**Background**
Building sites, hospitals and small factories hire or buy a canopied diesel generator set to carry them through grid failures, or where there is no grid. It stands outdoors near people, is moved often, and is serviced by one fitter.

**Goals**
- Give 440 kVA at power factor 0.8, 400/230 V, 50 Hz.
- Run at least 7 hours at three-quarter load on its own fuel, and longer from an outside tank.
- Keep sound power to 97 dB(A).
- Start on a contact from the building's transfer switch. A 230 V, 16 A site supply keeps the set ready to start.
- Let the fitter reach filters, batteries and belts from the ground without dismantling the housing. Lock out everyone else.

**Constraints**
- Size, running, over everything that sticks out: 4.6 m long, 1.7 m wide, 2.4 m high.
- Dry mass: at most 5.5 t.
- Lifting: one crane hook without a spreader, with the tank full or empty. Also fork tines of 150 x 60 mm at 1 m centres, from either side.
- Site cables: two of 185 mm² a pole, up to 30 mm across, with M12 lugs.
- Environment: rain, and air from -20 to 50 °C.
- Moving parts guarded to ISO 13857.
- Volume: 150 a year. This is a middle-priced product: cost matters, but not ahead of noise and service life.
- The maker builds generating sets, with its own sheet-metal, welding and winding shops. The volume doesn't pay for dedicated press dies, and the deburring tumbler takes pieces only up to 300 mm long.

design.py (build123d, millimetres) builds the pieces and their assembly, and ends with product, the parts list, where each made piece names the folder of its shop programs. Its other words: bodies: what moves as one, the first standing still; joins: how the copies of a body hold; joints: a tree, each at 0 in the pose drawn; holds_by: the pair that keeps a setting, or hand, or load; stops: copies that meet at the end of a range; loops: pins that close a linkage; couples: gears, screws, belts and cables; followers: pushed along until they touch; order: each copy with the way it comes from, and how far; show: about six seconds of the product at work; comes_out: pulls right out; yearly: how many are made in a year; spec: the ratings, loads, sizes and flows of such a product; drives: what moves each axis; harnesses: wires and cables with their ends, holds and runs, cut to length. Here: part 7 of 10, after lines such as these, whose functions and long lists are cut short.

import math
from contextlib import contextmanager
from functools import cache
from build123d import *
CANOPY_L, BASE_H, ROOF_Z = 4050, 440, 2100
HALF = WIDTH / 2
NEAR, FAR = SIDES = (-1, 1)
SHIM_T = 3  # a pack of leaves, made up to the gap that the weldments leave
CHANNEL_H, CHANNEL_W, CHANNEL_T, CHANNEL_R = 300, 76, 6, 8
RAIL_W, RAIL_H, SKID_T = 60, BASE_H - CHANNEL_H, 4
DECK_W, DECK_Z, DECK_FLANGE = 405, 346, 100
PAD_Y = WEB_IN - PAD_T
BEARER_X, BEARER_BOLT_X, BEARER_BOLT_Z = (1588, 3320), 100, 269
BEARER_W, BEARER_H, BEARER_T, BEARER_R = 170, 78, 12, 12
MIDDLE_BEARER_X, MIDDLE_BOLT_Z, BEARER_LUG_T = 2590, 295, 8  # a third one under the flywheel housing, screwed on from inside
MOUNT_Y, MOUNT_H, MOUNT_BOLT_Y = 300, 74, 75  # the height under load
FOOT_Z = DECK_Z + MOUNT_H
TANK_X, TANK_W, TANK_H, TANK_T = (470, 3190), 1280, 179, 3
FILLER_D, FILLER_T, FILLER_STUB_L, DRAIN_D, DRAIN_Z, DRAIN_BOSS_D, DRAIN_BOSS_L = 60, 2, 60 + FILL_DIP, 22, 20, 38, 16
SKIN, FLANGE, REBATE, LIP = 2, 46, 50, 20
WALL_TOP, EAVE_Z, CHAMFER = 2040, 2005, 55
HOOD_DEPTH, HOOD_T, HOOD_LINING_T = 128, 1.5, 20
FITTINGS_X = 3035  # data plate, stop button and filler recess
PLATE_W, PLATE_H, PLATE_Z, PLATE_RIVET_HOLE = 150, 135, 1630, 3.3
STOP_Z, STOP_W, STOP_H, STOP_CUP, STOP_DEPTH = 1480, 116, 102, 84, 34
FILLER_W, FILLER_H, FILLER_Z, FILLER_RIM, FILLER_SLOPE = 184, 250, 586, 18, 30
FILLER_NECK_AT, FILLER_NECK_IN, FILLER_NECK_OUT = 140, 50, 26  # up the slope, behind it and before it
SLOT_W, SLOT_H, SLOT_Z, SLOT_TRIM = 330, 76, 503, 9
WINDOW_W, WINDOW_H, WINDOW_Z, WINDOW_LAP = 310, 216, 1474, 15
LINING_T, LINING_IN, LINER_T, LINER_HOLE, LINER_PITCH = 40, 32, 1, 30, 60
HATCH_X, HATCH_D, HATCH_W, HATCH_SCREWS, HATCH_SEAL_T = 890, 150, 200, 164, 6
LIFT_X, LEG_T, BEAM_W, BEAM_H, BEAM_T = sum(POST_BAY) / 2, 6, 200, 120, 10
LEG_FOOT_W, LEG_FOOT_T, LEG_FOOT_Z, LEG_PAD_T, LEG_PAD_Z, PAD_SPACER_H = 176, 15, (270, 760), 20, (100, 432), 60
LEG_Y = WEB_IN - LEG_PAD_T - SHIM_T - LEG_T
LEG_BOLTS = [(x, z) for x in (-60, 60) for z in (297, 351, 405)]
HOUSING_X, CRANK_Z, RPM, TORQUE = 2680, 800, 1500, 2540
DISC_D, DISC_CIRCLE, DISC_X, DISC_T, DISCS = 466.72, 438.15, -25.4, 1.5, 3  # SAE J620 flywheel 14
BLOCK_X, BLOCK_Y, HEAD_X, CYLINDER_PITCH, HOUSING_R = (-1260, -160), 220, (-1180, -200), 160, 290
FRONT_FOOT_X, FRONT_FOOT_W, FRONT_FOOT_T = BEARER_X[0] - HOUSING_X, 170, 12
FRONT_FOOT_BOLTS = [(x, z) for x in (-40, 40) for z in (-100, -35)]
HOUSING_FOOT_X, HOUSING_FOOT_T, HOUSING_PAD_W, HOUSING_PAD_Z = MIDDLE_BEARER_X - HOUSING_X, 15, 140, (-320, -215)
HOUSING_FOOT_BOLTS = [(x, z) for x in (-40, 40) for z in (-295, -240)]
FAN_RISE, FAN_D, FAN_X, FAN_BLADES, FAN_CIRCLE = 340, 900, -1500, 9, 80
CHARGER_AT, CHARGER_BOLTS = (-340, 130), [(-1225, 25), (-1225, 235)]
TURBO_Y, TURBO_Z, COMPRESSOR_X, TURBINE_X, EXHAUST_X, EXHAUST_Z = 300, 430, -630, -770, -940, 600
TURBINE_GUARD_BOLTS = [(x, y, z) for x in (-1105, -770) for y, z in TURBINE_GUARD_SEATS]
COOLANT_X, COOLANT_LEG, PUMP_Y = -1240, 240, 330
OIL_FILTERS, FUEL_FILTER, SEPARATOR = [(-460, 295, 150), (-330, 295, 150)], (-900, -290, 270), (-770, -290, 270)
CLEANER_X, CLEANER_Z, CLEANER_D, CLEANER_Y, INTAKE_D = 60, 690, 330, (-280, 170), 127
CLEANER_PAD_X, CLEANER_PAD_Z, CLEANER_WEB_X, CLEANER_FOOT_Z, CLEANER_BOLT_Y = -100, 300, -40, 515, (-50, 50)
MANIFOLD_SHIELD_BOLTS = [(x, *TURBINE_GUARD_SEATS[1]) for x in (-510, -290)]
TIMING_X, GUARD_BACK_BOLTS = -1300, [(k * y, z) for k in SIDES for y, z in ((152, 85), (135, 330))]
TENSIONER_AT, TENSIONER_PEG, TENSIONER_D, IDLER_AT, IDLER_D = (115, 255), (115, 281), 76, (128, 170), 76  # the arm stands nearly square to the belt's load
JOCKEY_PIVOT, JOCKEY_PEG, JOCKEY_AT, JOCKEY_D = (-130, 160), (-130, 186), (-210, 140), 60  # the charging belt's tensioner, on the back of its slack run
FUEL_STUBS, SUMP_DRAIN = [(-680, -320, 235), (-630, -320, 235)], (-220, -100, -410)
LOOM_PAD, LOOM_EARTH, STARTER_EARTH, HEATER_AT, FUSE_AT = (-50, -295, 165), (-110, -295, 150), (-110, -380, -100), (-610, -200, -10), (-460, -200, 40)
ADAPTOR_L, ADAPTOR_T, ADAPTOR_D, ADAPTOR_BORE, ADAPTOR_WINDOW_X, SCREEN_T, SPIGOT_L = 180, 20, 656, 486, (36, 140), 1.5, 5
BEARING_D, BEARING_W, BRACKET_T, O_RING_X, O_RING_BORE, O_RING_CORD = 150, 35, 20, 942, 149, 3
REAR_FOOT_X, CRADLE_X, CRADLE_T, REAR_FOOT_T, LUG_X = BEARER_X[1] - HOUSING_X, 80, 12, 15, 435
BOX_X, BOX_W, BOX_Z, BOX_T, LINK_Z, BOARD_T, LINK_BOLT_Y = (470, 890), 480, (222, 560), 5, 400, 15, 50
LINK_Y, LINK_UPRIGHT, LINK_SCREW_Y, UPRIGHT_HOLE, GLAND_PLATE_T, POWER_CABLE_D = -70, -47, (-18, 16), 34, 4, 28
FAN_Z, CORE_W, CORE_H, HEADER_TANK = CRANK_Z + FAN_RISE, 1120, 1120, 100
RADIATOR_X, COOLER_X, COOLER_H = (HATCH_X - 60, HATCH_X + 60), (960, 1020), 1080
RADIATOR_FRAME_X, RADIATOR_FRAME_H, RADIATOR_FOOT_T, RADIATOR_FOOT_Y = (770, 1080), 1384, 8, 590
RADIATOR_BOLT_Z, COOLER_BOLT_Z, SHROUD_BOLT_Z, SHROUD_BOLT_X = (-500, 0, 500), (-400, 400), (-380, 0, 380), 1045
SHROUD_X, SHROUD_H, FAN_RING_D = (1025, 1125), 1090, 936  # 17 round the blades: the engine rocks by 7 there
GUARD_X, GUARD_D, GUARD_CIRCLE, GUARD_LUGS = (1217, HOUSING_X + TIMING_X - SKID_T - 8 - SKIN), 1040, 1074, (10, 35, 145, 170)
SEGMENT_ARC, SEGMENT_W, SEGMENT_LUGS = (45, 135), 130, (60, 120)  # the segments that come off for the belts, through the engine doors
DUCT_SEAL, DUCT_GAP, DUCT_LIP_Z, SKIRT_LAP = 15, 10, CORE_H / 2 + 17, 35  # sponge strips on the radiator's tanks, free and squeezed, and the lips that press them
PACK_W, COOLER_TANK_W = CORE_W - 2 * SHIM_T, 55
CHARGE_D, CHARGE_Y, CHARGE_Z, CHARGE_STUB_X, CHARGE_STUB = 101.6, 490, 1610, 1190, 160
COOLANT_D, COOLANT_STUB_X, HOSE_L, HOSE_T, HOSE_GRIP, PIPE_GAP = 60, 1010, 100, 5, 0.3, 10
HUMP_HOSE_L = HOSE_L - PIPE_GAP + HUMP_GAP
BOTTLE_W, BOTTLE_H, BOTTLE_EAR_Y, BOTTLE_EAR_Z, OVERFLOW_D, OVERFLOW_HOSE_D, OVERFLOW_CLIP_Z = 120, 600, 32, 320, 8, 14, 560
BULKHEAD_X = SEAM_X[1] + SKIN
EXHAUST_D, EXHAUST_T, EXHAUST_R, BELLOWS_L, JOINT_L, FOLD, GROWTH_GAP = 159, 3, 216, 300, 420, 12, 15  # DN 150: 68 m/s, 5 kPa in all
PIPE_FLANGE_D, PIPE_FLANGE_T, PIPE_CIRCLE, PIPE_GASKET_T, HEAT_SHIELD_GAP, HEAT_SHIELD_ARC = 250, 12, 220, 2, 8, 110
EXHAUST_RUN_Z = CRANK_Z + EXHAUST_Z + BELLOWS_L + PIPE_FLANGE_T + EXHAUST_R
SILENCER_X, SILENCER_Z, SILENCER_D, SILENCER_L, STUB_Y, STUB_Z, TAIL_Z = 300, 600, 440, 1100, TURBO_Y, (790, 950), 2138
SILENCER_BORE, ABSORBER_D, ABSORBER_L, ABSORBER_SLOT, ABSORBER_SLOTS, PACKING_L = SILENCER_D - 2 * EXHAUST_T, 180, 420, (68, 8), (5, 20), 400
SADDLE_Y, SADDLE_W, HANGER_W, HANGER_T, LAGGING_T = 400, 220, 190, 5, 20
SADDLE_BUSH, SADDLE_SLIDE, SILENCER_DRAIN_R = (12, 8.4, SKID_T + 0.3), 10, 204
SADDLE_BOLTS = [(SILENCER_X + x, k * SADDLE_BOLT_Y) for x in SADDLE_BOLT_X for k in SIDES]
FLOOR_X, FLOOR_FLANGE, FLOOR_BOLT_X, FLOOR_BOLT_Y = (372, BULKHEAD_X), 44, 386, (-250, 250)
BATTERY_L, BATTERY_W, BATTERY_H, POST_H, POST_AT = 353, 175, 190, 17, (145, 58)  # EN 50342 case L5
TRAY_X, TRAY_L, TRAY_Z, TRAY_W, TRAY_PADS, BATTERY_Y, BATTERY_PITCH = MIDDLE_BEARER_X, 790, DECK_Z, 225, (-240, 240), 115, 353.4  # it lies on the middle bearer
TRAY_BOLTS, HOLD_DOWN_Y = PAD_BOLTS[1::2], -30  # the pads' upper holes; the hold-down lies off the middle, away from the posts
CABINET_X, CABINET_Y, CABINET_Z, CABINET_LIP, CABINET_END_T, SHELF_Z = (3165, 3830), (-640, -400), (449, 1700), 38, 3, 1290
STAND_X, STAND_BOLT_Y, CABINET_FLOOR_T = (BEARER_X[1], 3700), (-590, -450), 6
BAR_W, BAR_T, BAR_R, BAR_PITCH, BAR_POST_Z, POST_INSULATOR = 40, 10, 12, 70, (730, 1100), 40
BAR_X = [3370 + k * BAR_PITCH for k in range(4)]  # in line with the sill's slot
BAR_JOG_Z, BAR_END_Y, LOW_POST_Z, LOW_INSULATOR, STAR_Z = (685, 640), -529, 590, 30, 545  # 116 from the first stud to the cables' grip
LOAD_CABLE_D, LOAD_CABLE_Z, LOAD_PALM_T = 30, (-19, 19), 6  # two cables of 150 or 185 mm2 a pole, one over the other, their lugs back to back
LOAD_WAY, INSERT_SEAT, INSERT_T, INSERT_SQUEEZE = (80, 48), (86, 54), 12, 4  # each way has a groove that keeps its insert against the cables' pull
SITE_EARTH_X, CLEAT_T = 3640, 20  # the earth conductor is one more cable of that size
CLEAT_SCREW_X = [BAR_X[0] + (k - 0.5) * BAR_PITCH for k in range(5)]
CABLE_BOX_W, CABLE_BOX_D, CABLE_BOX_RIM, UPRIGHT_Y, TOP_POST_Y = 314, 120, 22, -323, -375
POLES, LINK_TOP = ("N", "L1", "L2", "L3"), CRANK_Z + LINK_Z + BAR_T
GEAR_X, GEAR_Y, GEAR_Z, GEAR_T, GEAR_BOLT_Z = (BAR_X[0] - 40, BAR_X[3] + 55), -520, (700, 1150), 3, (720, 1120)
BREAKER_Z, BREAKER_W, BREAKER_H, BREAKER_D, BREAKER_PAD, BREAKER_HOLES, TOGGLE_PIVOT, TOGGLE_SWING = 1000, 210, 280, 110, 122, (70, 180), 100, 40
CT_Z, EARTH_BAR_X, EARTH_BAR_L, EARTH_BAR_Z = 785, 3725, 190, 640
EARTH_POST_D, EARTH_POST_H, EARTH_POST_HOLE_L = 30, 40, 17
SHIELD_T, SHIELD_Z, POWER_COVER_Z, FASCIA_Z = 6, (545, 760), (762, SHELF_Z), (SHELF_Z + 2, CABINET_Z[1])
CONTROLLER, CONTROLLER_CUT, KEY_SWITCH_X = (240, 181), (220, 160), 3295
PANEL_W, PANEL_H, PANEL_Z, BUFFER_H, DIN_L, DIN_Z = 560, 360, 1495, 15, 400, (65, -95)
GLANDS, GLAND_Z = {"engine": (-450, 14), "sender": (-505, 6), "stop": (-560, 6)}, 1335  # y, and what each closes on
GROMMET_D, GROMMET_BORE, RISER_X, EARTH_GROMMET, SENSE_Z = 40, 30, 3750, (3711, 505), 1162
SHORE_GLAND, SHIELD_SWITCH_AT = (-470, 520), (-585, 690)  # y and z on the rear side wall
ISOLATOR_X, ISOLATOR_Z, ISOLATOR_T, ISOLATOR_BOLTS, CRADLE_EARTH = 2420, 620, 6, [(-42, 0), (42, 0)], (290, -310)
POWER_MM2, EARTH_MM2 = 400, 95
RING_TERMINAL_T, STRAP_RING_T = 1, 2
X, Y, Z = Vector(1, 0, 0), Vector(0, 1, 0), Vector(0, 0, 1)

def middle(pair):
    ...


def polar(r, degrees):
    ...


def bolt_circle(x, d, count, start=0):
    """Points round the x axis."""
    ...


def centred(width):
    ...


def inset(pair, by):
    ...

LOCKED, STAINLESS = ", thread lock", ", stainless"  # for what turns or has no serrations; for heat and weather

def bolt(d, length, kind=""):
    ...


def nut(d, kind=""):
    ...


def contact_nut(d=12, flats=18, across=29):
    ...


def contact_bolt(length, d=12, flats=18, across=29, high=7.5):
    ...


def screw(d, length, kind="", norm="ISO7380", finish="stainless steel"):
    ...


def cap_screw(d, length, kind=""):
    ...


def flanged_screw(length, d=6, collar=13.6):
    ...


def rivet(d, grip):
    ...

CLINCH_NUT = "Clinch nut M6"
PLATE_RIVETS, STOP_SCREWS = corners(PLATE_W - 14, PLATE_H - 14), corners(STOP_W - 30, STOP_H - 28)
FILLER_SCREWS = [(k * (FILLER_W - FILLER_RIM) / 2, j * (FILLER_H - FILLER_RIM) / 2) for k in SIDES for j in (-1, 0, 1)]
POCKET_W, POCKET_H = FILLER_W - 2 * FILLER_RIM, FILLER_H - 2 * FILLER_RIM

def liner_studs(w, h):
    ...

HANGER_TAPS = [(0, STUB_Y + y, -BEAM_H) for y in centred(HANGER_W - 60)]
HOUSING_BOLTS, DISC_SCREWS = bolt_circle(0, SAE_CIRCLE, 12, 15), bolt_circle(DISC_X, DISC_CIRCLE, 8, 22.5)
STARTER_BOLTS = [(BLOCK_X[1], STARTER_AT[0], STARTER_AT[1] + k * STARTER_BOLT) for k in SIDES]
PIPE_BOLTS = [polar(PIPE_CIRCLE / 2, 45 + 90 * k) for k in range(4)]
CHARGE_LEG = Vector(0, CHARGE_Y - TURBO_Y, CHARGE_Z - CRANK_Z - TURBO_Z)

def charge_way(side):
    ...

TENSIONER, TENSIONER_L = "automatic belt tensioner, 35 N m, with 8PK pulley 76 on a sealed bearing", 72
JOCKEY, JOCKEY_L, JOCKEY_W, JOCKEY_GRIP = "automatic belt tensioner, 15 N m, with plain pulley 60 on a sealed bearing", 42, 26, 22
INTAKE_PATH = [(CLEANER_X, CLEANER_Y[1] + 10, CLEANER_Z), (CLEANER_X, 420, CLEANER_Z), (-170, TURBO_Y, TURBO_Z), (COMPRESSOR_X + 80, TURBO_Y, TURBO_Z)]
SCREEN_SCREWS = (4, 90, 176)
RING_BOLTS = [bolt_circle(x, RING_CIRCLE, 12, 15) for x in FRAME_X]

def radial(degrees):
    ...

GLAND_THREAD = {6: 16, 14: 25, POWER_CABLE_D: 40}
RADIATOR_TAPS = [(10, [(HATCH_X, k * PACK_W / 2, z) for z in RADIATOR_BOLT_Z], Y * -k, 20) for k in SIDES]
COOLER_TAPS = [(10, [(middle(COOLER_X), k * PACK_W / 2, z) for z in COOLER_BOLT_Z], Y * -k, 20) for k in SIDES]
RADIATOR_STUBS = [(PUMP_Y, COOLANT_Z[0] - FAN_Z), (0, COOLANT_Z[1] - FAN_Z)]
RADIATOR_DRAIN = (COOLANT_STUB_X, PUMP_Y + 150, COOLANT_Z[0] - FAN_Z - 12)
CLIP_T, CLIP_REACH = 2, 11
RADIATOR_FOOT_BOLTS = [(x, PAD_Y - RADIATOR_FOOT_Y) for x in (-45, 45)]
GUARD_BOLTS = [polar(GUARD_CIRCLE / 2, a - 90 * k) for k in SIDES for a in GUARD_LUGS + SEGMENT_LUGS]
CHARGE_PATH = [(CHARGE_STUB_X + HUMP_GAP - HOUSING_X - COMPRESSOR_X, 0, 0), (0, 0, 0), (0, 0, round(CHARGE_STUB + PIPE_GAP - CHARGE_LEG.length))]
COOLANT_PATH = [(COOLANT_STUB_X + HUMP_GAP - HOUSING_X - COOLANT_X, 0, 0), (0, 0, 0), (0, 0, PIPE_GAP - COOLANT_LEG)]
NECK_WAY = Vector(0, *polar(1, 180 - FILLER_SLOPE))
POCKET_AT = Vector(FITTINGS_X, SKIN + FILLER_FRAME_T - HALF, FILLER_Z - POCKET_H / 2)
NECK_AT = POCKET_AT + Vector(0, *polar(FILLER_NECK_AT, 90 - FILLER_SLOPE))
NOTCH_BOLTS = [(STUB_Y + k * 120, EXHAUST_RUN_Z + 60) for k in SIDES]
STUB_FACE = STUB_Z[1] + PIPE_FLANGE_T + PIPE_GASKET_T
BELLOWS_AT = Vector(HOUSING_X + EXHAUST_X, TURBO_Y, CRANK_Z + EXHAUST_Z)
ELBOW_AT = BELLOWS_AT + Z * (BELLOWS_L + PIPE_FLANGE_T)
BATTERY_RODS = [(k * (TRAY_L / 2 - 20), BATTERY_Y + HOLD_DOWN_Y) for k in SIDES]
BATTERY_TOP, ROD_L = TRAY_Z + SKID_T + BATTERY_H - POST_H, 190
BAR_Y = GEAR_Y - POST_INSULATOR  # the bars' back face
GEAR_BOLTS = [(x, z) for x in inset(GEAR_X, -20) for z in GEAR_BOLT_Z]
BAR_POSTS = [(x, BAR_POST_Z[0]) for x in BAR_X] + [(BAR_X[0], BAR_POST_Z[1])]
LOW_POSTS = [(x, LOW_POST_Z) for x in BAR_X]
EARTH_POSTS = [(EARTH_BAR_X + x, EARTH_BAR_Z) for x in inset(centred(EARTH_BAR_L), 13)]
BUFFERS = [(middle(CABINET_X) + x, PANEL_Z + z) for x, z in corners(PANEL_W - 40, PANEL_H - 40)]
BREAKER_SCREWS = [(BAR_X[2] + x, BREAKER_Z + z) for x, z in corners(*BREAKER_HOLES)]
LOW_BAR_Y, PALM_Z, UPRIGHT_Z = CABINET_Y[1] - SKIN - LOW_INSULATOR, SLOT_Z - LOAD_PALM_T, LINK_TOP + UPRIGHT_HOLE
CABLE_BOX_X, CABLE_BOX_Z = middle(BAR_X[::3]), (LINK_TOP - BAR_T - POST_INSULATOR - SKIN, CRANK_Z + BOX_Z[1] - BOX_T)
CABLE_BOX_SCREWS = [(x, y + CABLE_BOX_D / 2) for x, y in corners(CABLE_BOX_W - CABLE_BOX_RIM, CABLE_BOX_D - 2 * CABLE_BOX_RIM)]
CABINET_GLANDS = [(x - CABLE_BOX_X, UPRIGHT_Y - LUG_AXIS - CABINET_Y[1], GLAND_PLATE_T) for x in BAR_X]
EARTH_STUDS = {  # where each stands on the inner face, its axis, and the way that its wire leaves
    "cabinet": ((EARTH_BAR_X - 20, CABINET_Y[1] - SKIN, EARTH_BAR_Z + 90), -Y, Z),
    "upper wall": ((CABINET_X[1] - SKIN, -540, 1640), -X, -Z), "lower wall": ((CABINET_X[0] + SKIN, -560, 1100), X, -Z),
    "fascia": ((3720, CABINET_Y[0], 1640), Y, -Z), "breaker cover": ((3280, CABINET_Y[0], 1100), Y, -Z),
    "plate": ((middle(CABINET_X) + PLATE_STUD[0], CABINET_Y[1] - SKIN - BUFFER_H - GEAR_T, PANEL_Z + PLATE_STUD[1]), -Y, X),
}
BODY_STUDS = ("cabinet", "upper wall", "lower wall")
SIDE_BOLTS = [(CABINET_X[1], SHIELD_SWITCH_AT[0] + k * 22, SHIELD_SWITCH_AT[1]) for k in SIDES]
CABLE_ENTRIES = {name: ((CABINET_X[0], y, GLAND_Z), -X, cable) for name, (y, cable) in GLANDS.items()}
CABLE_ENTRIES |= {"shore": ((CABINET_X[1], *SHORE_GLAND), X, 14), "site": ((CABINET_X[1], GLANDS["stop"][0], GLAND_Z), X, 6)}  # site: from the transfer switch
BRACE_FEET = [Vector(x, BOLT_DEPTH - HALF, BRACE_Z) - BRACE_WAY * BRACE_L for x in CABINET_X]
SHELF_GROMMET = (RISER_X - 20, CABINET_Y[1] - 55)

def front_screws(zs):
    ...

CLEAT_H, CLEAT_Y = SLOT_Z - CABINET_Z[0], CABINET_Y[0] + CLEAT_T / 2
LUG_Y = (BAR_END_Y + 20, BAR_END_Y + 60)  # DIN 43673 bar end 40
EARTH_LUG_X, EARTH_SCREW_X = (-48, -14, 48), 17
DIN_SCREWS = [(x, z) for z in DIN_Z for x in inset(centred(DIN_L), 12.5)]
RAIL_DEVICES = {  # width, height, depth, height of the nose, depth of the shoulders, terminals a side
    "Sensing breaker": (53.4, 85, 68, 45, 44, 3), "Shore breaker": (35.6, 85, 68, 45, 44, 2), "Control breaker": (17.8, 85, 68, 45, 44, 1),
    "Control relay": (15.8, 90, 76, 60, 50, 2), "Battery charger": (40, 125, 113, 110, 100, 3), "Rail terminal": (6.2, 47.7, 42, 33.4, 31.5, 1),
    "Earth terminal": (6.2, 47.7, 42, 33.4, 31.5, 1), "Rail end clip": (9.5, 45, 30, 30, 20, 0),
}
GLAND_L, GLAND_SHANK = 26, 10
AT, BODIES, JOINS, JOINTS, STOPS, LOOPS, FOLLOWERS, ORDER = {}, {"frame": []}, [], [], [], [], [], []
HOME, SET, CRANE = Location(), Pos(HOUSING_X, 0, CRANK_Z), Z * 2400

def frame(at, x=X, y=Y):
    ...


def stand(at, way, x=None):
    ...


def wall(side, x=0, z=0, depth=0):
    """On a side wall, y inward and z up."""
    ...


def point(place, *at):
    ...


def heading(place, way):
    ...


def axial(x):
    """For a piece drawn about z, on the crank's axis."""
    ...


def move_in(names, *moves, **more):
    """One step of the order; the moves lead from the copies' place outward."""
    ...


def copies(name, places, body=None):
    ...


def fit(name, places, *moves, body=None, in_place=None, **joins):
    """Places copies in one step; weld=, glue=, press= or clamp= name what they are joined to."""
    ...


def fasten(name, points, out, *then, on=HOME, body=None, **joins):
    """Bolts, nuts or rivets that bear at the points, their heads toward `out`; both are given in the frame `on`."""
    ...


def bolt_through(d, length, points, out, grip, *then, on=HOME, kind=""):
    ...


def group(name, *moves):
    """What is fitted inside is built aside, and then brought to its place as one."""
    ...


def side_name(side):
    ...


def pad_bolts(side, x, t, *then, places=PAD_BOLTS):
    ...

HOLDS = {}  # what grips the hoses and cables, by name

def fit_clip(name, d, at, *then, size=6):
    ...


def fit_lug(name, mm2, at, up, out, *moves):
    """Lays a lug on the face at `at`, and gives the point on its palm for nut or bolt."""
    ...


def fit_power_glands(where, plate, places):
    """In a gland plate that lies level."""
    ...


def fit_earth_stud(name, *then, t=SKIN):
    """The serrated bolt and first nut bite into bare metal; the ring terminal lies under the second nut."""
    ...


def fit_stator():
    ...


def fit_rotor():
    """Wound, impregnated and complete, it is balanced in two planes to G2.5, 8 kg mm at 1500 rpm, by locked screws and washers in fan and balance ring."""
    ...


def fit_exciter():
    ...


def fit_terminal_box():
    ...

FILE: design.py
def fit_engine():
    fan_axis = SET * Pos(0, 0, FAN_RISE)
    move_in(copies("Engine", SET) + copies("Engine crankshaft", SET, "crank") + copies("Engine fan hub", fan_axis, "fan"))
    for k in SIDES:
        at = SET * frame((FRONT_FOOT_X, 0, 0), X * k, Y * k)
        with group(f"{side_name(k)} engine foot", Y * k * 400):
            foot = fit("Engine foot", at)
            fit("Engine foot gusset", [at * Pos(x, BLOCK_Y + FRONT_FOOT_T, FOOT_Z + FRONT_FOOT_T - CRANK_Z) for x in inset(centred(FRONT_FOOT_W), 14)], Y * k * 300, weld=foot)
        fasten(bolt(16, 40), [(x, BLOCK_Y + FRONT_FOOT_T, z) for x, z in FRONT_FOOT_BOLTS], Y, on=at)
        at = SET * frame((HOUSING_FOOT_X, 0, 0), X * k, Y * k)
        fit("Housing foot", at, Y * k * 400)
        fasten(bolt(16, 40), [(x, BLOCK_Y + HOUSING_FOOT_T, z) for x, z in HOUSING_FOOT_BOLTS], Y, on=at)
    fit("Starter", SET, X * -20, Y * -400)
    for at, k in zip(STARTER_BOLTS, SIDES):
        fasten(bolt(12, 30), [Vector(at) - X * 12], -X, Z * k * 25, Y * -300, on=SET)
    move_in(copies("Charging alternator", SET) + copies("Charging pulley", SET * Pos(0, *CHARGER_AT), "charging pulley"), Y * -400)
    fasten(bolt(12, 30), [(x, -BLOCK_Y - 12, z) for x, z in CHARGER_BOLTS], -Y, on=SET)
    for name, seats in (("Oil filter", OIL_FILTERS), ("Fuel filter", [FUEL_FILTER]), ("Water separator", [SEPARATOR])):
        fit(name, [SET * Pos(seat) for seat in seats], Z * -20, Y * seats[0][1])
    fit("Drain tail", SET * stand(SUMP_DRAIN, X), X * 30, Z * -200)
    fit("Coolant heater", SET * facing_door(*HEATER_AT), Y * -400)
    fit("Panel fuse", SET * facing_door(*FUSE_AT), Z * 30, Y * -400)
    fasten(bolt(6, 12), [Vector(FUSE_AT) - Y * CLIP_T, Vector(LOOM_EARTH) - Y * RING_TERMINAL_T], -Y, on=SET)
    fasten(bolt(12, 20), [Vector(STARTER_EARTH) - Y * 3], -Y, on=SET)
    fit_clip("flywheel housing", 14, SET * facing_door(*LOOM_PAD))
    fit("Turbine guard", SET, Y * 400)
    fasten(bolt(8, 16), [Vector(at) + Y * SKIN for at in TURBINE_GUARD_BOLTS], Y, on=SET)
    fit("Manifold shield", SET, X * 400)
    fasten(bolt(8, 16), [Vector(at) + Y * HOOD_T for at in MANIFOLD_SHIELD_BOLTS], Y, on=SET)
    fit("Belt guard back", SET, X * -300)
    fasten(bolt(8, 16), [(TIMING_X - SKID_T, y, z) for y, z in GUARD_BACK_BOLTS], -X, on=SET)
    move_in(copies("Charging belt tensioner", SET) + copies("Jockey pulley", SET * Pos(0, *JOCKEY_AT), "jockey"), X * -300)
    fasten(bolt(10, 40), [(TIMING_X - JOCKEY_GRIP, *JOCKEY_PIVOT)], -X, on=SET)
    fit("Charging belt", SET, X * -300)
    move_in(copies("Belt tensioner", SET) + copies("Tensioner pulley", SET * Pos(0, *IDLER_AT), "idler"), X * -300)
    fasten(bolt(10, 90), [(TIMING_X - TENSIONER_L, *TENSIONER_AT)], -X, on=SET)
    fit("Fan belt", SET, X * -300)
    fit("Radiator fan", fan_axis * Pos(FAN_X, 0, 0), X * -300, body="fan")
    fasten(bolt(10, 25, LOCKED), bolt_circle(FAN_X - 6, FAN_CIRCLE, 6), -X, on=fan_axis, body="fan")
    with group("air cleaner bracket", CRANE):
        bracket = fit("Air cleaner bracket", SET)
        for k, x, z in zip(SIDES, (CLEANER_WEB_X - CHANNEL_T, CLEANER_WEB_X), inset((CLEANER_PAD_Z, CLEANER_FOOT_Z), CHANNEL_T)):
            fit("Air cleaner gusset", SET * frame((x, 0, z), X * k, -Y), X * k * 200, weld=bracket)
    fasten(bolt(10, 25, LOCKED), [(CLEANER_PAD_X, y, CLEANER_PAD_Z + CHANNEL_T) for y in CLEANER_BOLT_Y], Z, on=SET)
    fit("Air cleaner", SET, CRANE)
    fasten(bolt(10, 25, LOCKED), [(CLEANER_X, y, CLEANER_FOOT_Z - CHANNEL_T) for y in CLEANER_BOLT_Y], -Z, on=SET)
    fit_hose("Intake hose", SET, "Intake hose clip", [SET * stand(Vector(INTAKE_PATH[0]) + Y * 20, Y), SET * stand(Vector(INTAKE_PATH[-1]) + X * 20, X, Y)],
             ["Air cleaner-1", "Engine-1"], Y * 500)


def fit_hose(name, at, clip, clip_places, ends, *moves):
    with group(f"{name.lower()} {len(AT.get(name, [])) + 1}", *moves):
        hose = fit(name, at, clamp=ends)
        for place in clip_places:
            fit(clip, place, heading(place, Z) * -40, clamp=hose)

def fit_generating_set():
    with group("engine and alternator", CRANE):
        fit_engine()
        with group("alternator", X * 1400):
            fit_stator()
            with group("rotor", X * -1300):
                fit_rotor()
            with group("end bracket", X * 400):
                fit("End bracket", SET)
                fit("Bearing O-ring", axial(O_RING_X), X * -100, press=["Rotor bearing outer ring-1"])
            fasten(bolt(12, 35), [Vector(at) + X * BRACKET_T for at in RING_BOLTS[1]], X, on=SET)
            fit_exciter()
            fit("Adaptor", SET, X * -400)
            fasten(bolt(12, 35), [Vector(at) - X * ADAPTOR_T for at in RING_BOLTS[0]], -X, on=SET)
            fit_terminal_box()
            for k in SIDES:
                at = point(SET, REAR_FOOT_X + CRADLE_X + CRADLE_T / 2, k * CRADLE_EARTH[0], CRADLE_EARTH[1])
                fasten(bolt(12, 20), [fit_lug(f"{side_name(k)} frame", EARTH_MM2, at, X, Y)], X)
        for x, y, z in HOUSING_BOLTS:  # these and the discs' screws go in through the adaptor's windows
            fasten(bolt(10, 40), [(x + ADAPTOR_T, y, z)], X, X * 20, Vector(0, y, z) / 2, on=SET)
        for x, y, z in DISC_SCREWS:
            fasten(cap_screw(12, 25, LOCKED), [(x + DISCS * DISC_T, y, z)], X, X * 62, Vector(0, y, z), on=SET, body="crank")
        for turn, k in zip((0, 180), SIDES):
            fit("Adaptor screen", SET * Rot(turn, 0, 0), Y * k * 600)
            for a in SCREEN_SCREWS:
                out = radial(turn + a + 90)
                fasten(bolt(6, 12), [X * middle(ADAPTOR_WINDOW_X) + out * (ADAPTOR_D / 2 + SCREEN_T)], out, on=SET)
    for x, t in zip((*BEARER_X, MIDDLE_BEARER_X), (FRONT_FOOT_T, REAR_FOOT_T, SHIM_T + HOUSING_FOOT_T)):
        for k in SIDES:
            fasten(bolt(16, 40), [(x, k * MOUNT_Y, FOOT_Z + t)], Z, Z * 20, Y * k * 600)


BOTTLE_AT = Pos(RADIATOR_FRAME_X[1], -CORE_W / 2 - BOTTLE_EAR_Y, FAN_Z)


def fit_radiator():
    axis, shroud = Pos(0, 0, FAN_Z), frame((SHROUD_X[1], 0, FAN_Z), Y, -X)
    for k in SIDES:
        fit("Radiator bracket", wall(k, HATCH_X, depth=HALF - PAD_Y), CRANE)
        pad_bolts(k, HATCH_X, BEARER_T, Y * -k * 100)
    with group("radiator", X * -160, CRANE):
        sides = {k: frame((0, k * CORE_W / 2, FAN_Z), X, Y * k) for k in SIDES}
        posts = fit("Radiator frame", sides[NEAR])
        aprons = fit("Radiator apron", [frame((RADIATOR_FRAME_X[0], 0, FAN_Z), X, Y * k) for k in SIDES], Y * 200, weld=posts)
        posts += fit("Radiator frame", sides[FAR], Y * 200, weld=aprons)
        for k, post in zip(SIDES, posts):
            fit("Radiator foot", wall(k, HATCH_X, BASE_H, HALF - PAD_Y), Z * -100, weld=[post])
        for name, taps in (("Radiator", RADIATOR_TAPS), ("Charge cooler", COOLER_TAPS)):
            if name == "Radiator":
                with group("radiator core", X * 400):
                    core = fit(name, axis)
                    for x, k in zip(RADIATOR_X, SIDES):
                        fit("Duct seal", [axis * frame((x, 0, z), X * k, Y * k) for z in centred(2 * DUCT_LIP_Z - DUCT_SEAL)], X * k * 200, glue=core)
            else:
                fit(name, axis, X * 400)
            fit("Core shim", [Pos(places[0][0], k * (PACK_W + SHIM_T) / 2, FAN_Z) for k, (_, places, *_) in zip(SIDES, taps)], CRANE)
            for d, places, way, _ in taps:
                fasten(bolt(d, 25, LOCKED), [Vector(at) - way * (SKID_T + SHIM_T) for at in places], -way, on=axis)
        fit("Drain tail", axis * stand(RADIATOR_DRAIN, X), X * 200)
        with group("fan shroud", X * 400):
            pan = fit("Fan shroud", shroud)
            for k in SIDES:
                fit("Shroud skirt", axis * frame((0, 0, 0), X, Y * k), Z * k * 100, weld=pan)
            ring = fit("Fan ring", axis, X * 200, weld=pan)
            with group("fan ring flange", X * 100):
                rim = fit("Fan ring flange", stand((GUARD_X[0] - SKIN, 0, FAN_Z), X, Y), weld=ring)
                fasten(CLINCH_NUT, [(GUARD_X[0] - SKIN, y, z) for y, z in GUARD_BOLTS], -X, on=axis, press=rim)
            for k in SIDES:
                fasten(CLINCH_NUT, [(SHROUD_BOLT_X, -SKIN, z) for z in SHROUD_BOLT_Z], -Y, on=sides[k], press=pan)
        for k in SIDES:
            fasten(bolt(6, 16), [(SHROUD_BOLT_X, SKID_T, z) for z in SHROUD_BOLT_Z], Y, on=sides[k])
        fit("Expansion bottle", BOTTLE_AT, Y * -300)
        for k in SIDES:
            fasten(bolt(6, 16), [(5, 0, k * BOTTLE_EAR_Z)], X, Z * k * 100, on=BOTTLE_AT)
        fit_clip("overflow", OVERFLOW_HOSE_D, BOTTLE_AT * stand((0, 0, OVERFLOW_CLIP_Z), X, Z))
        fasten(nut(6), [(-SKID_T, 0, z) for z in (-BOTTLE_EAR_Z, BOTTLE_EAR_Z, OVERFLOW_CLIP_Z)], -X, Y * -100, on=BOTTLE_AT)
        fit("Radiator seal", Pos(RADIATOR_FRAME_X[0], 0, FAN_Z), X * -200, glue=posts + aprons)
    for k in SIDES:
        fasten(bolt(12, 20), [(x, y, RADIATOR_FOOT_T) for x, y in RADIATOR_FOOT_BOLTS], Z, on=wall(k, HATCH_X, BASE_H, HALF - PAD_Y))


GUARD_AT = {k: Pos(GUARD_X[0], 0, FAN_Z) * Rot(-90 * k, 0, 0) for k in SIDES}


def fit_fan_guard():
    for k, at in GUARD_AT.items():
        with group(f"{side_name(k)} fan guard", Y * k * 900):
            cage = fit("Fan guard", at)
            fit("Fan guard lug", [at * Rot(a, 0, 0) for a in GUARD_LUGS], X * -100, weld=cage)
            fit(f"Fan guard back {side_name(k)}", Pos(GUARD_X[1], 0, FAN_Z), X * 100, weld=cage)
        fasten(bolt(6, 12), [(SKID_T, *polar(GUARD_CIRCLE / 2, a)) for a in GUARD_LUGS], X, on=at)


def fit_guard_segments():
    """They go in as they do in service: through the door's opening, forward, and onto the cage."""
    for k, at in GUARD_AT.items():
        with group(f"{side_name(k)} guard segment", Y * k * 120, X * 200, Y * k * 600):
            segment = fit("Fan guard segment", at)
            fit("Fan guard lug", [at * Rot(a, 0, 0) for a in SEGMENT_LUGS], X * -100, weld=segment)
        fasten(bolt(6, 12), [(SKID_T, *polar(GUARD_CIRCLE / 2, a)) for a in SEGMENT_LUGS], X, on=at)


def fit_pipe(kind, clip, corner, leg, stub_x, cooler):
    """A pipe with one bend at `corner`: along x from the cooler's stub, then along `leg` to the engine's."""
    name = f"{kind} pipe-{len(AT.get(f'{kind} pipe', [])) + 1}"
    way = leg.normalized()
    for sleeve_name, length, mouth, out, unit in ((f"{kind} hump hose", HUMP_HOSE_L, Vector(stub_x, corner.Y, corner.Z), X, cooler), (f"{kind} hose", HOSE_L, corner + leg, -way, "Engine-1")):
        at = stand(mouth + out * (PIPE_GAP - HOSE_L) / 2, out, Z if out == X else -X)
        fit_hose(sleeve_name, at, clip, [at * Pos(0, 0, 18), at * stand((0, 0, length - 18), -Z, X)], [unit, name], out * 0.6 * length, CRANE if corner.Z > FAN_Z else Y * 600)
    with group(name.lower(), (X - way) * 45, *([CRANE] if corner.Z > FAN_Z else [Y * 150, X * 50, Y * 600])):
        at, (start, _, end) = stand(corner, -way, X), CHARGE_PATH if kind == "Charge" else COOLANT_PATH
        fit(f"{kind} pipe", at)
        for mouth in (at * Pos(start), at * stand(end, X, Z)):
            fit(f"{kind} pipe bead", mouth, heading(mouth, X) * -20, weld=[name])


def fit_pipes():
    for k in SIDES:
        leg = charge_way(k) * round(CHARGE_STUB - CHARGE_LEG.length)
        fit_pipe("Charge", "Charge hose clip", Vector(HOUSING_X + COMPRESSOR_X, k * CHARGE_Y, CHARGE_Z), leg, CHARGE_STUB_X, "Charge cooler-1")
    for (y, z), k in zip(RADIATOR_STUBS, SIDES):
        fit_pipe("Coolant", "Small hose clip", Vector(HOUSING_X + COOLANT_X, y, FAN_Z + z), Z * -k * COOLANT_LEG, COOLANT_STUB_X, "Radiator-1")


def flange_bolts(x, y, face, gasket=0, hanger=0):
    for u, v in PIPE_BOLTS:
        over = PIPE_FLANGE_T + hanger * (u > 0)
        bolt_through(12, 45, [(x + u, y + v, face + over)], Z, over + gasket + PIPE_FLANGE_T, Y * v * 0.7, kind=STAINLESS)


def fit_silencer():
    at = frame((SILENCER_X, 0, SILENCER_Z), Y, -X)
    fit("Chamber floor", HOME, CRANE)
    bolt_through(8, 16, [(FLOOR_BOLT_X, y, DECK_Z + SKIN) for y in FLOOR_BOLT_Y], Z, SKIN + SKID_T)
    with group("silencer", CRANE):
        drum = fit("Silencer drum", at)
        with group("silencer cartridge", Y * 900):
            core = fit("Silencer core", at)
            fit("Silencer packing", at * stand((-PACKING_L / 2, 0, 0), X, -Z), Y * 500)
            for k in SIDES:
                fit("Silencer baffle", at * stand((k * PACKING_L / 2, 0, 0), X * k, -Z), Y * k * 100, weld=core + drum)
        for k in SIDES:
            end = at * stand((k * SILENCER_L / 2, 0, 0), X * k, -Z)
            plate = fit("Silencer end", end, Y * k * 100, weld=drum)
            fit("Silencer drain boss", end * Pos(SILENCER_DRAIN_R, 0, TANK_T), Y * k * 100, weld=plate)
            fit("Drain plug", end * Pos(SILENCER_DRAIN_R, 0, TANK_T + DRAIN_BOSS_L), Y * k * 100)
            stub = fit("Silencer stub", Pos(SILENCER_X, k * STUB_Y, STUB_Z[0]), CRANE, weld=drum)
            fit("Exhaust flange", Pos(SILENCER_X, k * STUB_Y, STUB_Z[1]), CRANE, weld=stub)
            fit("Silencer saddle" if k == FAR else "Sliding saddle", frame((SILENCER_X, k * SADDLE_Y, SILENCER_Z), X * k, Y * k), Z * -200, weld=drum)
        fit("Silencer heat shield", at, X * -200, weld=["Silencer end-1", "Silencer end-2"])
    for k in SIDES:
        fit("Exhaust gasket", Pos(SILENCER_X, k * STUB_Y, STUB_FACE - PIPE_GASKET_T), CRANE)
        feet = [Vector(x, y, DECK_Z) for x, y in SADDLE_BOLTS if k * y > 0]
        if k == NEAR:
            fit("Saddle bush", [Pos(foot) for foot in feet], Z * 8, Y * -180)
        fasten(bolt(8, 16), [foot + Z * (SADDLE_BUSH[2] if k == NEAR else SKID_T) for foot in feet], Z, Y * k * 180)
    with group("tail pipe", CRANE):
        ring = fit("Exhaust flange", Pos(SILENCER_X, -STUB_Y, STUB_FACE))
        fit("Tail pipe", Pos(SILENCER_X, -STUB_Y, STUB_FACE + PIPE_FLANGE_T), CRANE, weld=ring)
    flange_bolts(SILENCER_X, -STUB_Y, STUB_FACE, gasket=PIPE_GASKET_T)
    fit("Exhaust bellows", Pos(BELLOWS_AT), CRANE)
    for x, y in PIPE_BOLTS:
        fasten(bolt(12, 45, STAINLESS), [(x, y, PIPE_FLANGE_T)], Z, Z * 120, X * x, on=Pos(BELLOWS_AT))


def fit_exhaust_pipe():
    ends = [BELLOWS_AT + Z * BELLOWS_L, Vector(SILENCER_X, STUB_Y, STUB_FACE)]
    with group("exhaust pipe", CRANE):
        tube = fit("Exhaust pipe", stand((SILENCER_X + EXHAUST_R, STUB_Y, EXHAUST_RUN_Z), X))
        joint = fit("Expansion joint", stand((ELBOW_AT.X - EXHAUST_R, STUB_Y, EXHAUST_RUN_Z), -X), X * 100, weld=tube)
        first = fit("Exhaust elbow", Pos(ELBOW_AT), X * 100, weld=joint)
        second = fit("Exhaust elbow", frame((SILENCER_X, STUB_Y, ELBOW_AT.Z), -X, -Y), X * -100, weld=tube)
        riser = fit("Exhaust riser", Pos(ends[1] + Z * PIPE_FLANGE_T), Z * -100, weld=second)
        for end, mouth in zip(ends, (first, riser)):
            fit("Exhaust flange", Pos(end), Z * -800, weld=mouth)
    fit("Exhaust hanger", Pos(ends[0] + Z * PIPE_FLANGE_T), X * 40, Y * 200, X * -260, CRANE)
    fasten(bolt(8, 16), [Vector(at) - Z * HANGER_T for at in HANGER_TAPS], -Z, on=Pos(LIFT_X, 0, EAVE_Z))
    flange_bolts(*ends[0], hanger=HANGER_T)
    flange_bolts(*ends[1], gasket=PIPE_GASKET_T)
    fit("Bulkhead closer", Pos(BULKHEAD_X + SKIN, 0, 0), CRANE)
    bolt_through(8, 16, [(BULKHEAD_X, y, z) for y, z in NOTCH_BOLTS], -X, 2 * SKIN)
    fit("Exhaust lagging", Pos(ELBOW_AT), in_place="wound", tie=tube)


ISOLATOR_AT = stand((ISOLATOR_X, TRAY_W - PAD_Y, ISOLATOR_Z), -Y, X)


def fit_batteries():
    at = wall(NEAR, TRAY_X, depth=HALF - PAD_Y)
    with group("battery tray", CRANE):
        floor = fit("Battery tray", at)
        fit("Battery seat", at * Pos(0, BATTERY_Y, TRAY_Z + SKID_T), CRANE, weld=floor)
        fit("Isolator plate", ISOLATOR_AT, Y * 100, weld=floor)
    for x in TRAY_PADS:
        pad_bolts(NEAR, TRAY_X + x, SKID_T, places=TRAY_BOLTS)
    past_plate = (X * -130, Y * -600)
    move_in(copies("Battery isolator", ISOLATOR_AT) + copies("Isolator knob", ISOLATOR_AT, "isolator"), Y * 30, *past_plate)
    fasten(bolt(6, 12), [(x, y, -ISOLATOR_T - 5) for x, y in ISOLATOR_BOLTS], -Z, Z * 60, past_plate[1], on=ISOLATOR_AT)
    fit("Battery", [at * Pos(x, BATTERY_Y, TRAY_Z + SKID_T) for x in centred(BATTERY_PITCH)], CRANE)
    fit("Battery rod", [at * Pos(x, y, TRAY_Z + 1 + ROD_L) for x, y in BATTERY_RODS], CRANE)
    fit("Battery clamp", at * Pos(0, BATTERY_Y + HOLD_DOWN_Y, BATTERY_TOP), CRANE)
    fasten(nut(8), [(x, y, BATTERY_TOP + TANK_T) for x, y in BATTERY_RODS], Z, on=at)
    for number, (battery, turns) in enumerate(zip(AT["Battery"], ((90, 115), (65, 120))), 1):
        for name, k, turn in zip(("Plus", "Minus"), SIDES, turns):
            post = battery * Pos(k * POST_AT[0], POST_AT[1], BATTERY_H - POST_H) * Rot(0, 0, turn)
            grip = fit(f"{name} post clamp", post, Z * 40, clamp=[f"Battery-{number}"])
            fit("Post boot", post, Z * 40, snap=grip)


def facing_door(x, y, z):
    """For a device drawn with its back on z = 0, in the cabinet."""
    return stand((x, y, z), -Y, X)


TOGGLE_AT = Vector(BAR_X[2], GEAR_Y - TOGGLE_PIVOT, BREAKER_Z)
KEY_AT = facing_door(KEY_SWITCH_X, CABINET_Y[0] - SKIN, WINDOW_Z)


def fit_load_studs(x, bar):
    fit("Load stud", [stand((x, y, PALM_Z - BAR_T), -Z) for y in LUG_Y], Z * -60, press=bar)


def fit_switchgear():
    front = BAR_Y - BAR_T
    plate = fit("Switchgear plate", HOME)
    fasten(CLINCH_NUT, [(x, GEAR_Y + GEAR_T, z) for x, z in BREAKER_SCREWS], Y, press=plate)
    toggle = facing_door(*TOGGLE_AT) * Rot(TOGGLE_SWING / 2, 0, 0)
    move_in(copies("Main breaker", facing_door(BAR_X[2], GEAR_Y, BREAKER_Z)) + copies("Main breaker toggle", toggle, "breaker toggle"), Y * -200)
    fasten(screw(6, 45, STAINLESS, "ISO4762"), [(x, GEAR_Y - 38, z) for x, z in BREAKER_SCREWS], -Y)
    fit("Busbar insulator", [facing_door(x, GEAR_Y, z) for x, z in BAR_POSTS], Y * -300)
    fasten(bolt(8, 16), [(x, GEAR_Y + GEAR_T, z) for x, z in BAR_POSTS], Y)
    with group("neutral bar", Y * -300):
        fit_load_studs(BAR_X[0], fit("Neutral bar", Pos(BAR_X[0], 0, 0)))
    fit("Incoming bar", [Pos(x, 0, 0) for x in BAR_X[1:]], Y * -300)
    for phase, x in enumerate(BAR_X[1:], 1):
        with group(f"outgoing bar L{phase}", Y * -300):
            bar = fit("Outgoing bar", Pos(x, 0, 0))
            fit_load_studs(x, bar)
            fit("Current transformer", frame((x, BAR_Y - BAR_T / 2, CT_Z), -X, -Y), Z * 200, clamp=bar)
    fasten(bolt(8, 20), [(x, front, z) for x, z in BAR_POSTS], -Y)
    fasten(contact_bolt(30), [(x, front, BREAKER_Z + k * BREAKER_PAD) for x in BAR_X[1:] for k in SIDES], -Y)
    fasten(contact_bolt(30), [(BAR_X[0], LOW_BAR_Y - BAR_T, STAR_Z)], -Y)
    fasten(contact_nut(), [fit_lug("star point", EARTH_MM2, (BAR_X[0], LOW_BAR_Y, STAR_Z), Y, Vector(1, 0, -2).normalized())], Y)
    fasten(contact_nut(), [(x, y, PALM_Z) for x in BAR_X for y in LUG_Y], Z, Z * 13, Y * -200)
    fasten(bolt(12, 35), [(x, UPRIGHT_Y + BAR_T, UPRIGHT_Z) for x in BAR_X], Y)
    fasten(screw(6, 10, LOCKED), [(x, front - RING_TERMINAL_T, SENSE_Z) for x in BAR_X], -Y)


TERMINALS = {  # the groups along the lower rail, and the net of each terminal
    "site": ["REMOTE START", "REMOTE 0V", "ALARM", "ALARM COMMON"],
    "stop": ["+24V", "STOP", "+ENGINE", "+RELAYS"], "sender": ["LEVEL", "LEVEL 0V"], "engine": ["BATTERY", "0V", "RUN", "CRANK", "D+", "CAN H", "CAN L"],
    "trip": ["+24V", "TRIP", "0V"], "shore": ["AUX L", "AUX N", "PE"],
}
TERMINAL_ROW = [(name, "Earth terminal" if net == "PE" else "Rail terminal") for name, nets in TERMINALS.items() for net in nets]


def fit_control_gear(y):
    fit("Mounting plate", Pos(middle(CABINET_X), y, PANEL_Z))
    fit_earth_stud("plate", t=GEAR_T)
    rails = fit("DIN rail", [facing_door(middle(CABINET_X), y, PANEL_Z + z) for z in DIN_Z], Y * -100)
    fasten(bolt(5, 10), [(middle(CABINET_X) + x, y - 1, PANEL_Z + z) for x, z in DIN_SCREWS], -Y)
    for rail, x, row in ((0, -165, ["Control breaker"] * 2 + ["Control relay"] * 3), (0, 20, ["Battery charger", "Shore breaker", "Sensing breaker"]),
                         (1, -90, [kind for _, kind in TERMINAL_ROW])):
        for name in ["Rail end clip", *row, "Rail end clip"]:
            wide = RAIL_DEVICES[name][0]
            fit(name, facing_door(middle(CABINET_X) + x + wide / 2, y - 2, PANEL_Z + DIN_Z[rail]), X * PANEL_W, clamp=[rails[rail]] * (name == "Rail end clip"))
            x += wide


def fit_cabinet_entries(body, shelf):
    back, side = CABINET_Y[1] - SKIN, CABINET_X[1] - SKIN
    fit("Grommet", frame((*SHELF_GROMMET, SHELF_Z), Z, Y), Z * 50, Y * -400, snap=shelf)
    fit("Grommet", frame((EARTH_GROMMET[0], back, EARTH_GROMMET[1]), Y, Z), Y * 50, snap=body)
    for name, (hole, out, cable) in CABLE_ENTRIES.items():
        at = stand(hole, out)
        grip, = fit(f"Cable gland M{GLAND_THREAD[cable]}", at, out * 50)
        fit(f"Gland nut M{GLAND_THREAD[cable]}", at, out * -50)
        HOLDS[f"{name} gland"] = {"by": grip, "at": point(at, 0, 0, (GLAND_L - GLAND_SHANK) / 2), "along": X}
    fit("Shield switch", stand((side, *SHIELD_SWITCH_AT), -X, -Y), X * -40, Y * -400)
    fasten(bolt(6, 12), SIDE_BOLTS, X)
    for name in BODY_STUDS:
        fit_earth_stud(name, EARTH_STUDS[name][1] * 30, Y * -300)


def fit_power_entries():
    fasten(bolt(8, 20), [(x, TOP_POST_Y, LINK_TOP) for x in BAR_X], Z)
    fasten(contact_nut(), [fit_lug(f"{pole} bar", POWER_MM2, (x, UPRIGHT_Y, UPRIGHT_Z), -Y, Z, Y * -28, CRANE) for pole, x in zip(POLES, BAR_X)], -Y, Y * -14, CRANE)
    top = Pos(CABLE_BOX_X, CABINET_Y[1], CABLE_BOX_Z[1] + BOX_T)
    with group("cabinet glands", CRANE):
        fit("Cabinet gland plate", top)
        fit_power_glands("cabinet", top, CABINET_GLANDS)
    fasten(bolt(5, 10), [(x, y, GLAND_PLATE_T) for x, y in CABLE_BOX_SCREWS], Z, on=top)


def fit_load_cleat():
    seam = Pos(0, CLEAT_Y, SLOT_Z)
    halves, back = ["Load cable cleat-1", "Load cable cleat-2"], CLEAT_Y + INSERT_T / 2
    fit("Load cable cleat", seam * Rot(180, 0, 0), Y * -200)
    for pole, x in zip(POLES, BAR_X):
        with group(f"load way {pole}", Z * 50, Y * -200):
            insert = fit("Load way insert", facing_door(x, back, SLOT_Z))
            fit("Load way bung", [facing_door(x, back, SLOT_Z + z) for z in LOAD_CABLE_Z], Y * -50, press=insert)
    fit("Load way bung", facing_door(SITE_EARTH_X, back, SLOT_Z), Z * 40, Y * -200, clamp=halves)
    fit("Load cable cleat", seam, Z * 50, Y * -200)
    fasten(bolt(8, 120), [(x, 0, CLEAT_H) for x in CLEAT_SCREW_X], Z, Y * -200, on=seam)

def fit_cabinet():
    front, back, floor = CABINET_Y[0], CABINET_Y[1] - SKIN, CABINET_Z[0] - CABINET_FLOOR_T
    with group("cabinet", CRANE):
        body = fit("Cabinet body", HOME)
        shelf = fit("Cabinet shelf", Pos(0, 0, SHELF_Z), CRANE, weld=body)
        fit("Cabinet rail", stand((RISER_X, back, SHELF_Z - 15), -Y, -Z), Y * -400, weld=body)
        fit("Cabinet rail", stand((CABINET_X[0] + 35, BAR_Y - 40, SHELF_Z), -Z, X), Z * -50, weld=shelf)
        fit("Cabinet rail", stand((CABINET_X[0], GLANDS["sender"][0], SHELF_Z - 80), -X, -Z), X * -100, weld=body)
        for zs in (SHIELD_Z, POWER_COVER_Z, FASCIA_Z):
            fasten(CLINCH_NUT, [(x, front + SKIN, z) for x, z in front_screws(zs)], Y, press=body)
        for foot, k in zip(BRACE_FEET, SIDES):
            fasten(CLINCH_NUT, [foot - X * k * SKIN], X * -k, CRANE, press=body)
        fit("Cabinet floor", Pos(0, 0, floor), Z * -100, weld=body)
        fit("Cabinet top", Pos(0, 0, CABINET_Z[1]), CRANE, weld=body)
        box = fit("Cable box", frame((CABLE_BOX_X, CABINET_Y[1] + CABLE_BOX_D, 0), -X, -Y), Y * 200, weld=body)
        fit("Cable box rim", Pos(CABLE_BOX_X, CABINET_Y[1], CABLE_BOX_Z[1]), Y * 200, weld=box + body)
        fit("Busbar insulator", [Pos(x, TOP_POST_Y, CABLE_BOX_Z[0] + SKIN) for x in BAR_X], CRANE)
        fasten(bolt(8, 12), [(x, TOP_POST_Y, CABLE_BOX_Z[0]) for x in BAR_X], -Z)
        fit("Short busbar insulator", [facing_door(x, back, z) for x, z in LOW_POSTS], Y * -300)
        fasten(bolt(8, 12), [(x, CABINET_Y[1], z) for x, z in LOW_POSTS], Y)
        fit_cabinet_entries(body, shelf)
        with group("earth bar", Y * -60, X * -40, Y * -500):
            fit("Earth bar", Pos(EARTH_BAR_X, back - EARTH_POST_H - BAR_T, EARTH_BAR_Z))
            fasten(bolt(12, 30), [(EARTH_BAR_X + x, back - EARTH_POST_H, EARTH_BAR_Z) for x in EARTH_LUG_X], Y)
            *taken, free = [(EARTH_BAR_X + x, back - EARTH_POST_H - BAR_T, EARTH_BAR_Z) for x in EARTH_LUG_X]
            fasten(contact_nut(), [*(fit_lug(name, EARTH_MM2, at, -Y, way) for name, at, way in zip(("link", "earth bar"), taken, (Vector(-1, 0, -1).normalized(), -Z))), free], -Y)
            fasten(screw(6, 10, LOCKED), [(EARTH_BAR_X + EARTH_SCREW_X, free[1] - RING_TERMINAL_T, EARTH_BAR_Z)], -Y)
            fit("Earth bar post", [facing_door(x, back, z) for x, z in EARTH_POSTS], Y * 100)
            fasten(bolt(8, 20), [(x, back - EARTH_POST_H - BAR_T, z) for x, z in EARTH_POSTS], -Y)
        fasten(bolt(8, 12), [(x, CABINET_Y[1], z) for x, z in EARTH_POSTS], Y)
        with group("switchgear", Y * -170, Z * -20, Y * -400):
            fit_switchgear()
        fasten(bolt(8, 16), [(x, CABINET_Y[1], z) for x, z in GEAR_BOLTS], Y)
        fasten(nut(8), [(x, back - GEAR_T, z) for x, z in GEAR_BOLTS], -Y, Y * -300)
        fasten(bolt(8, 20), [(x, LOW_BAR_Y - BAR_T, z) for x, z in LOW_POSTS], -Y)
        fit_power_entries()
        fit("Plate buffer", [facing_door(x, back, z) for x, z in BUFFERS], Y * -500)
        fasten(nut(6), [(x, CABINET_Y[1], z) for x, z in BUFFERS], Y)
        with group("control gear", Y * -500):
            fit_control_gear(back - BUFFER_H - GEAR_T)
        fasten(nut(6), [(x, back - BUFFER_H - GEAR_T, z) for x, z in BUFFERS], -Y)
    fasten(bolt(8, 16), [(x, y, CABINET_Z[0]) for x in STAND_X for y in STAND_BOLT_Y], Z, Y * -400)
    fit_load_cleat()
    face = Pos(0, front - SKIN, 0)
    with group("fascia", Y * -400):
        fit("Control fascia", face)
        unit = fit("Controller", face * Pos(middle(CABINET_X), 0, WINDOW_Z), Y * -100)
        fit("Controller clip", face * Pos(middle(CABINET_X), SKIN, WINDOW_Z), Y * 100, clamp=unit)
        move_in(copies("Key switch", KEY_AT) + copies("Key switch key", KEY_AT, "key"), Y * -100)
        fit("Key switch nut", KEY_AT, Y * 100)
        fit_earth_stud("fascia")
    with group("breaker cover", Y * -400):
        fit("Breaker cover", face)
        fit_earth_stud("breaker cover")
    fasten(screw(6, 12), [(x, 0, z) for zs in (POWER_COVER_Z, FASCIA_Z) for x, z in front_screws(zs)], -Y, on=face)
    fit("Terminal shield", Pos(0, front - SHIELD_T, 0), Y * -400)
    fasten(flanged_screw(12), [(x, front - SHIELD_T, z) for x, z in front_screws(SHIELD_Z)], -Y)


def fit_lifting_frame():
    legs = {k: wall(k, LIFT_X, depth=HALF - LEG_Y) for k in SIDES}
    with group("lifting frame", CRANE):
        beam = fit("Lifting beam", Pos(LIFT_X, 0, EAVE_Z))
        fit("Lifting eye", Pos(LIFT_X, 0, EAVE_Z), X * 300, weld=beam)
        for k, at in legs.items():
            leg = fit("Lifting leg", at, Y * k * 200, weld=beam)
            fit("Leg doubler", at, Z * -600, weld=leg)
    for at in legs.values():
        fit("Leg shim", at * Pos(0, -LEG_T - SHIM_T, 0), X * -250, CRANE)
        fasten(bolt(16, 40), [(x, LEG_FOOT_T, z) for x, z in LEG_BOLTS], Y, X * -200, on=at)


def fit_hood(kind, sheet, at, body=None, depth=HOOD_DEPTH):
    """`at` lies on the skin at the grille's middle, y inward and z up."""
    back, inward = at * frame((0, SKIN + depth, 0), -X, -Y), heading(at, Y)
    return back, fit(f"{kind} hood", back, inward * 200, body=body, weld=sheet)


def line_hood(kind, back, hood_copy, body=None):
    fit(f"{kind} hood lining", back * Pos(0, HOOD_T, 0), Z * 400, heading(back, Y) * -200, body=body, glue=hood_copy)


def fit_wool(kind, size, sheet, at):
    inward = heading(at, Y) * 400
    fit("Liner stud", [at * stand((x, 0, z), Y) for x, z in liner_studs(*size)], inward, weld=sheet)
    fit(f"{kind} lining", at, inward)
    fit(f"{kind} liner", at * Pos(0, LINING_T, 0), inward)
    fasten(nut(6), [(x, LINING_T + LINER_T, z) for x, z in liner_studs(*size)], Y, on=at)


STOP_AT = facing_door(FITTINGS_X, STOP_DEPTH - HALF, STOP_Z)


def fit_filler_panel():
    with group("filler pocket", Y * 300):
        rim = fit("Filler pocket frame", wall(NEAR, FITTINGS_X, FILLER_Z, SKIN))
        pocket = fit("Filler pocket", Pos(POCKET_AT), Y * 200, weld=rim)
        for k in SIDES:
            fit("Filler pocket cheek", Pos(POCKET_AT + X * k * (POCKET_W + SKIN) / 2), X * k * 100, weld=pocket)
        fit("Filler neck", stand(NECK_AT - NECK_WAY * FILLER_NECK_IN, NECK_WAY), NECK_WAY * -200, weld=pocket)
    fit("Filler bezel", wall(NEAR, FITTINGS_X, FILLER_Z, -SKIN), Y * -100)
    fasten(screw(5, 12), [(x, -SKIN, z) for x, z in FILLER_SCREWS], -Y, on=wall(NEAR, FITTINGS_X, FILLER_Z))
    fit("Filler cap", stand(NECK_AT + NECK_WAY * FILLER_NECK_OUT, NECK_WAY), NECK_WAY * 16, Y * -200, body="filler cap")
    fit("Data plate", wall(NEAR, FITTINGS_X, PLATE_Z, -1), Y * -100)
    fasten(rivet(3, 3), [(x, -1, z) for x, z in PLATE_RIVETS], -Y, on=wall(NEAR, FITTINGS_X, PLATE_Z))
    shroud = wall(NEAR, FITTINGS_X, STOP_Z)
    fit("Stop button shroud", shroud, Y * -100)
    fasten(screw(5, 12), [(x, -3, z) for x, z in STOP_SCREWS], -Y, on=shroud)
    fasten(nut(5), [(x, SKIN, z) for x, z in STOP_SCREWS], Y, on=shroud)
    move_in(copies("Stop button body", STOP_AT) + copies("Stop button head", STOP_AT, "stop button"), Y * -100)
    fit("Stop button nut", STOP_AT, Y * 300)
    fit("Stop button contacts", STOP_AT, Y * 300)
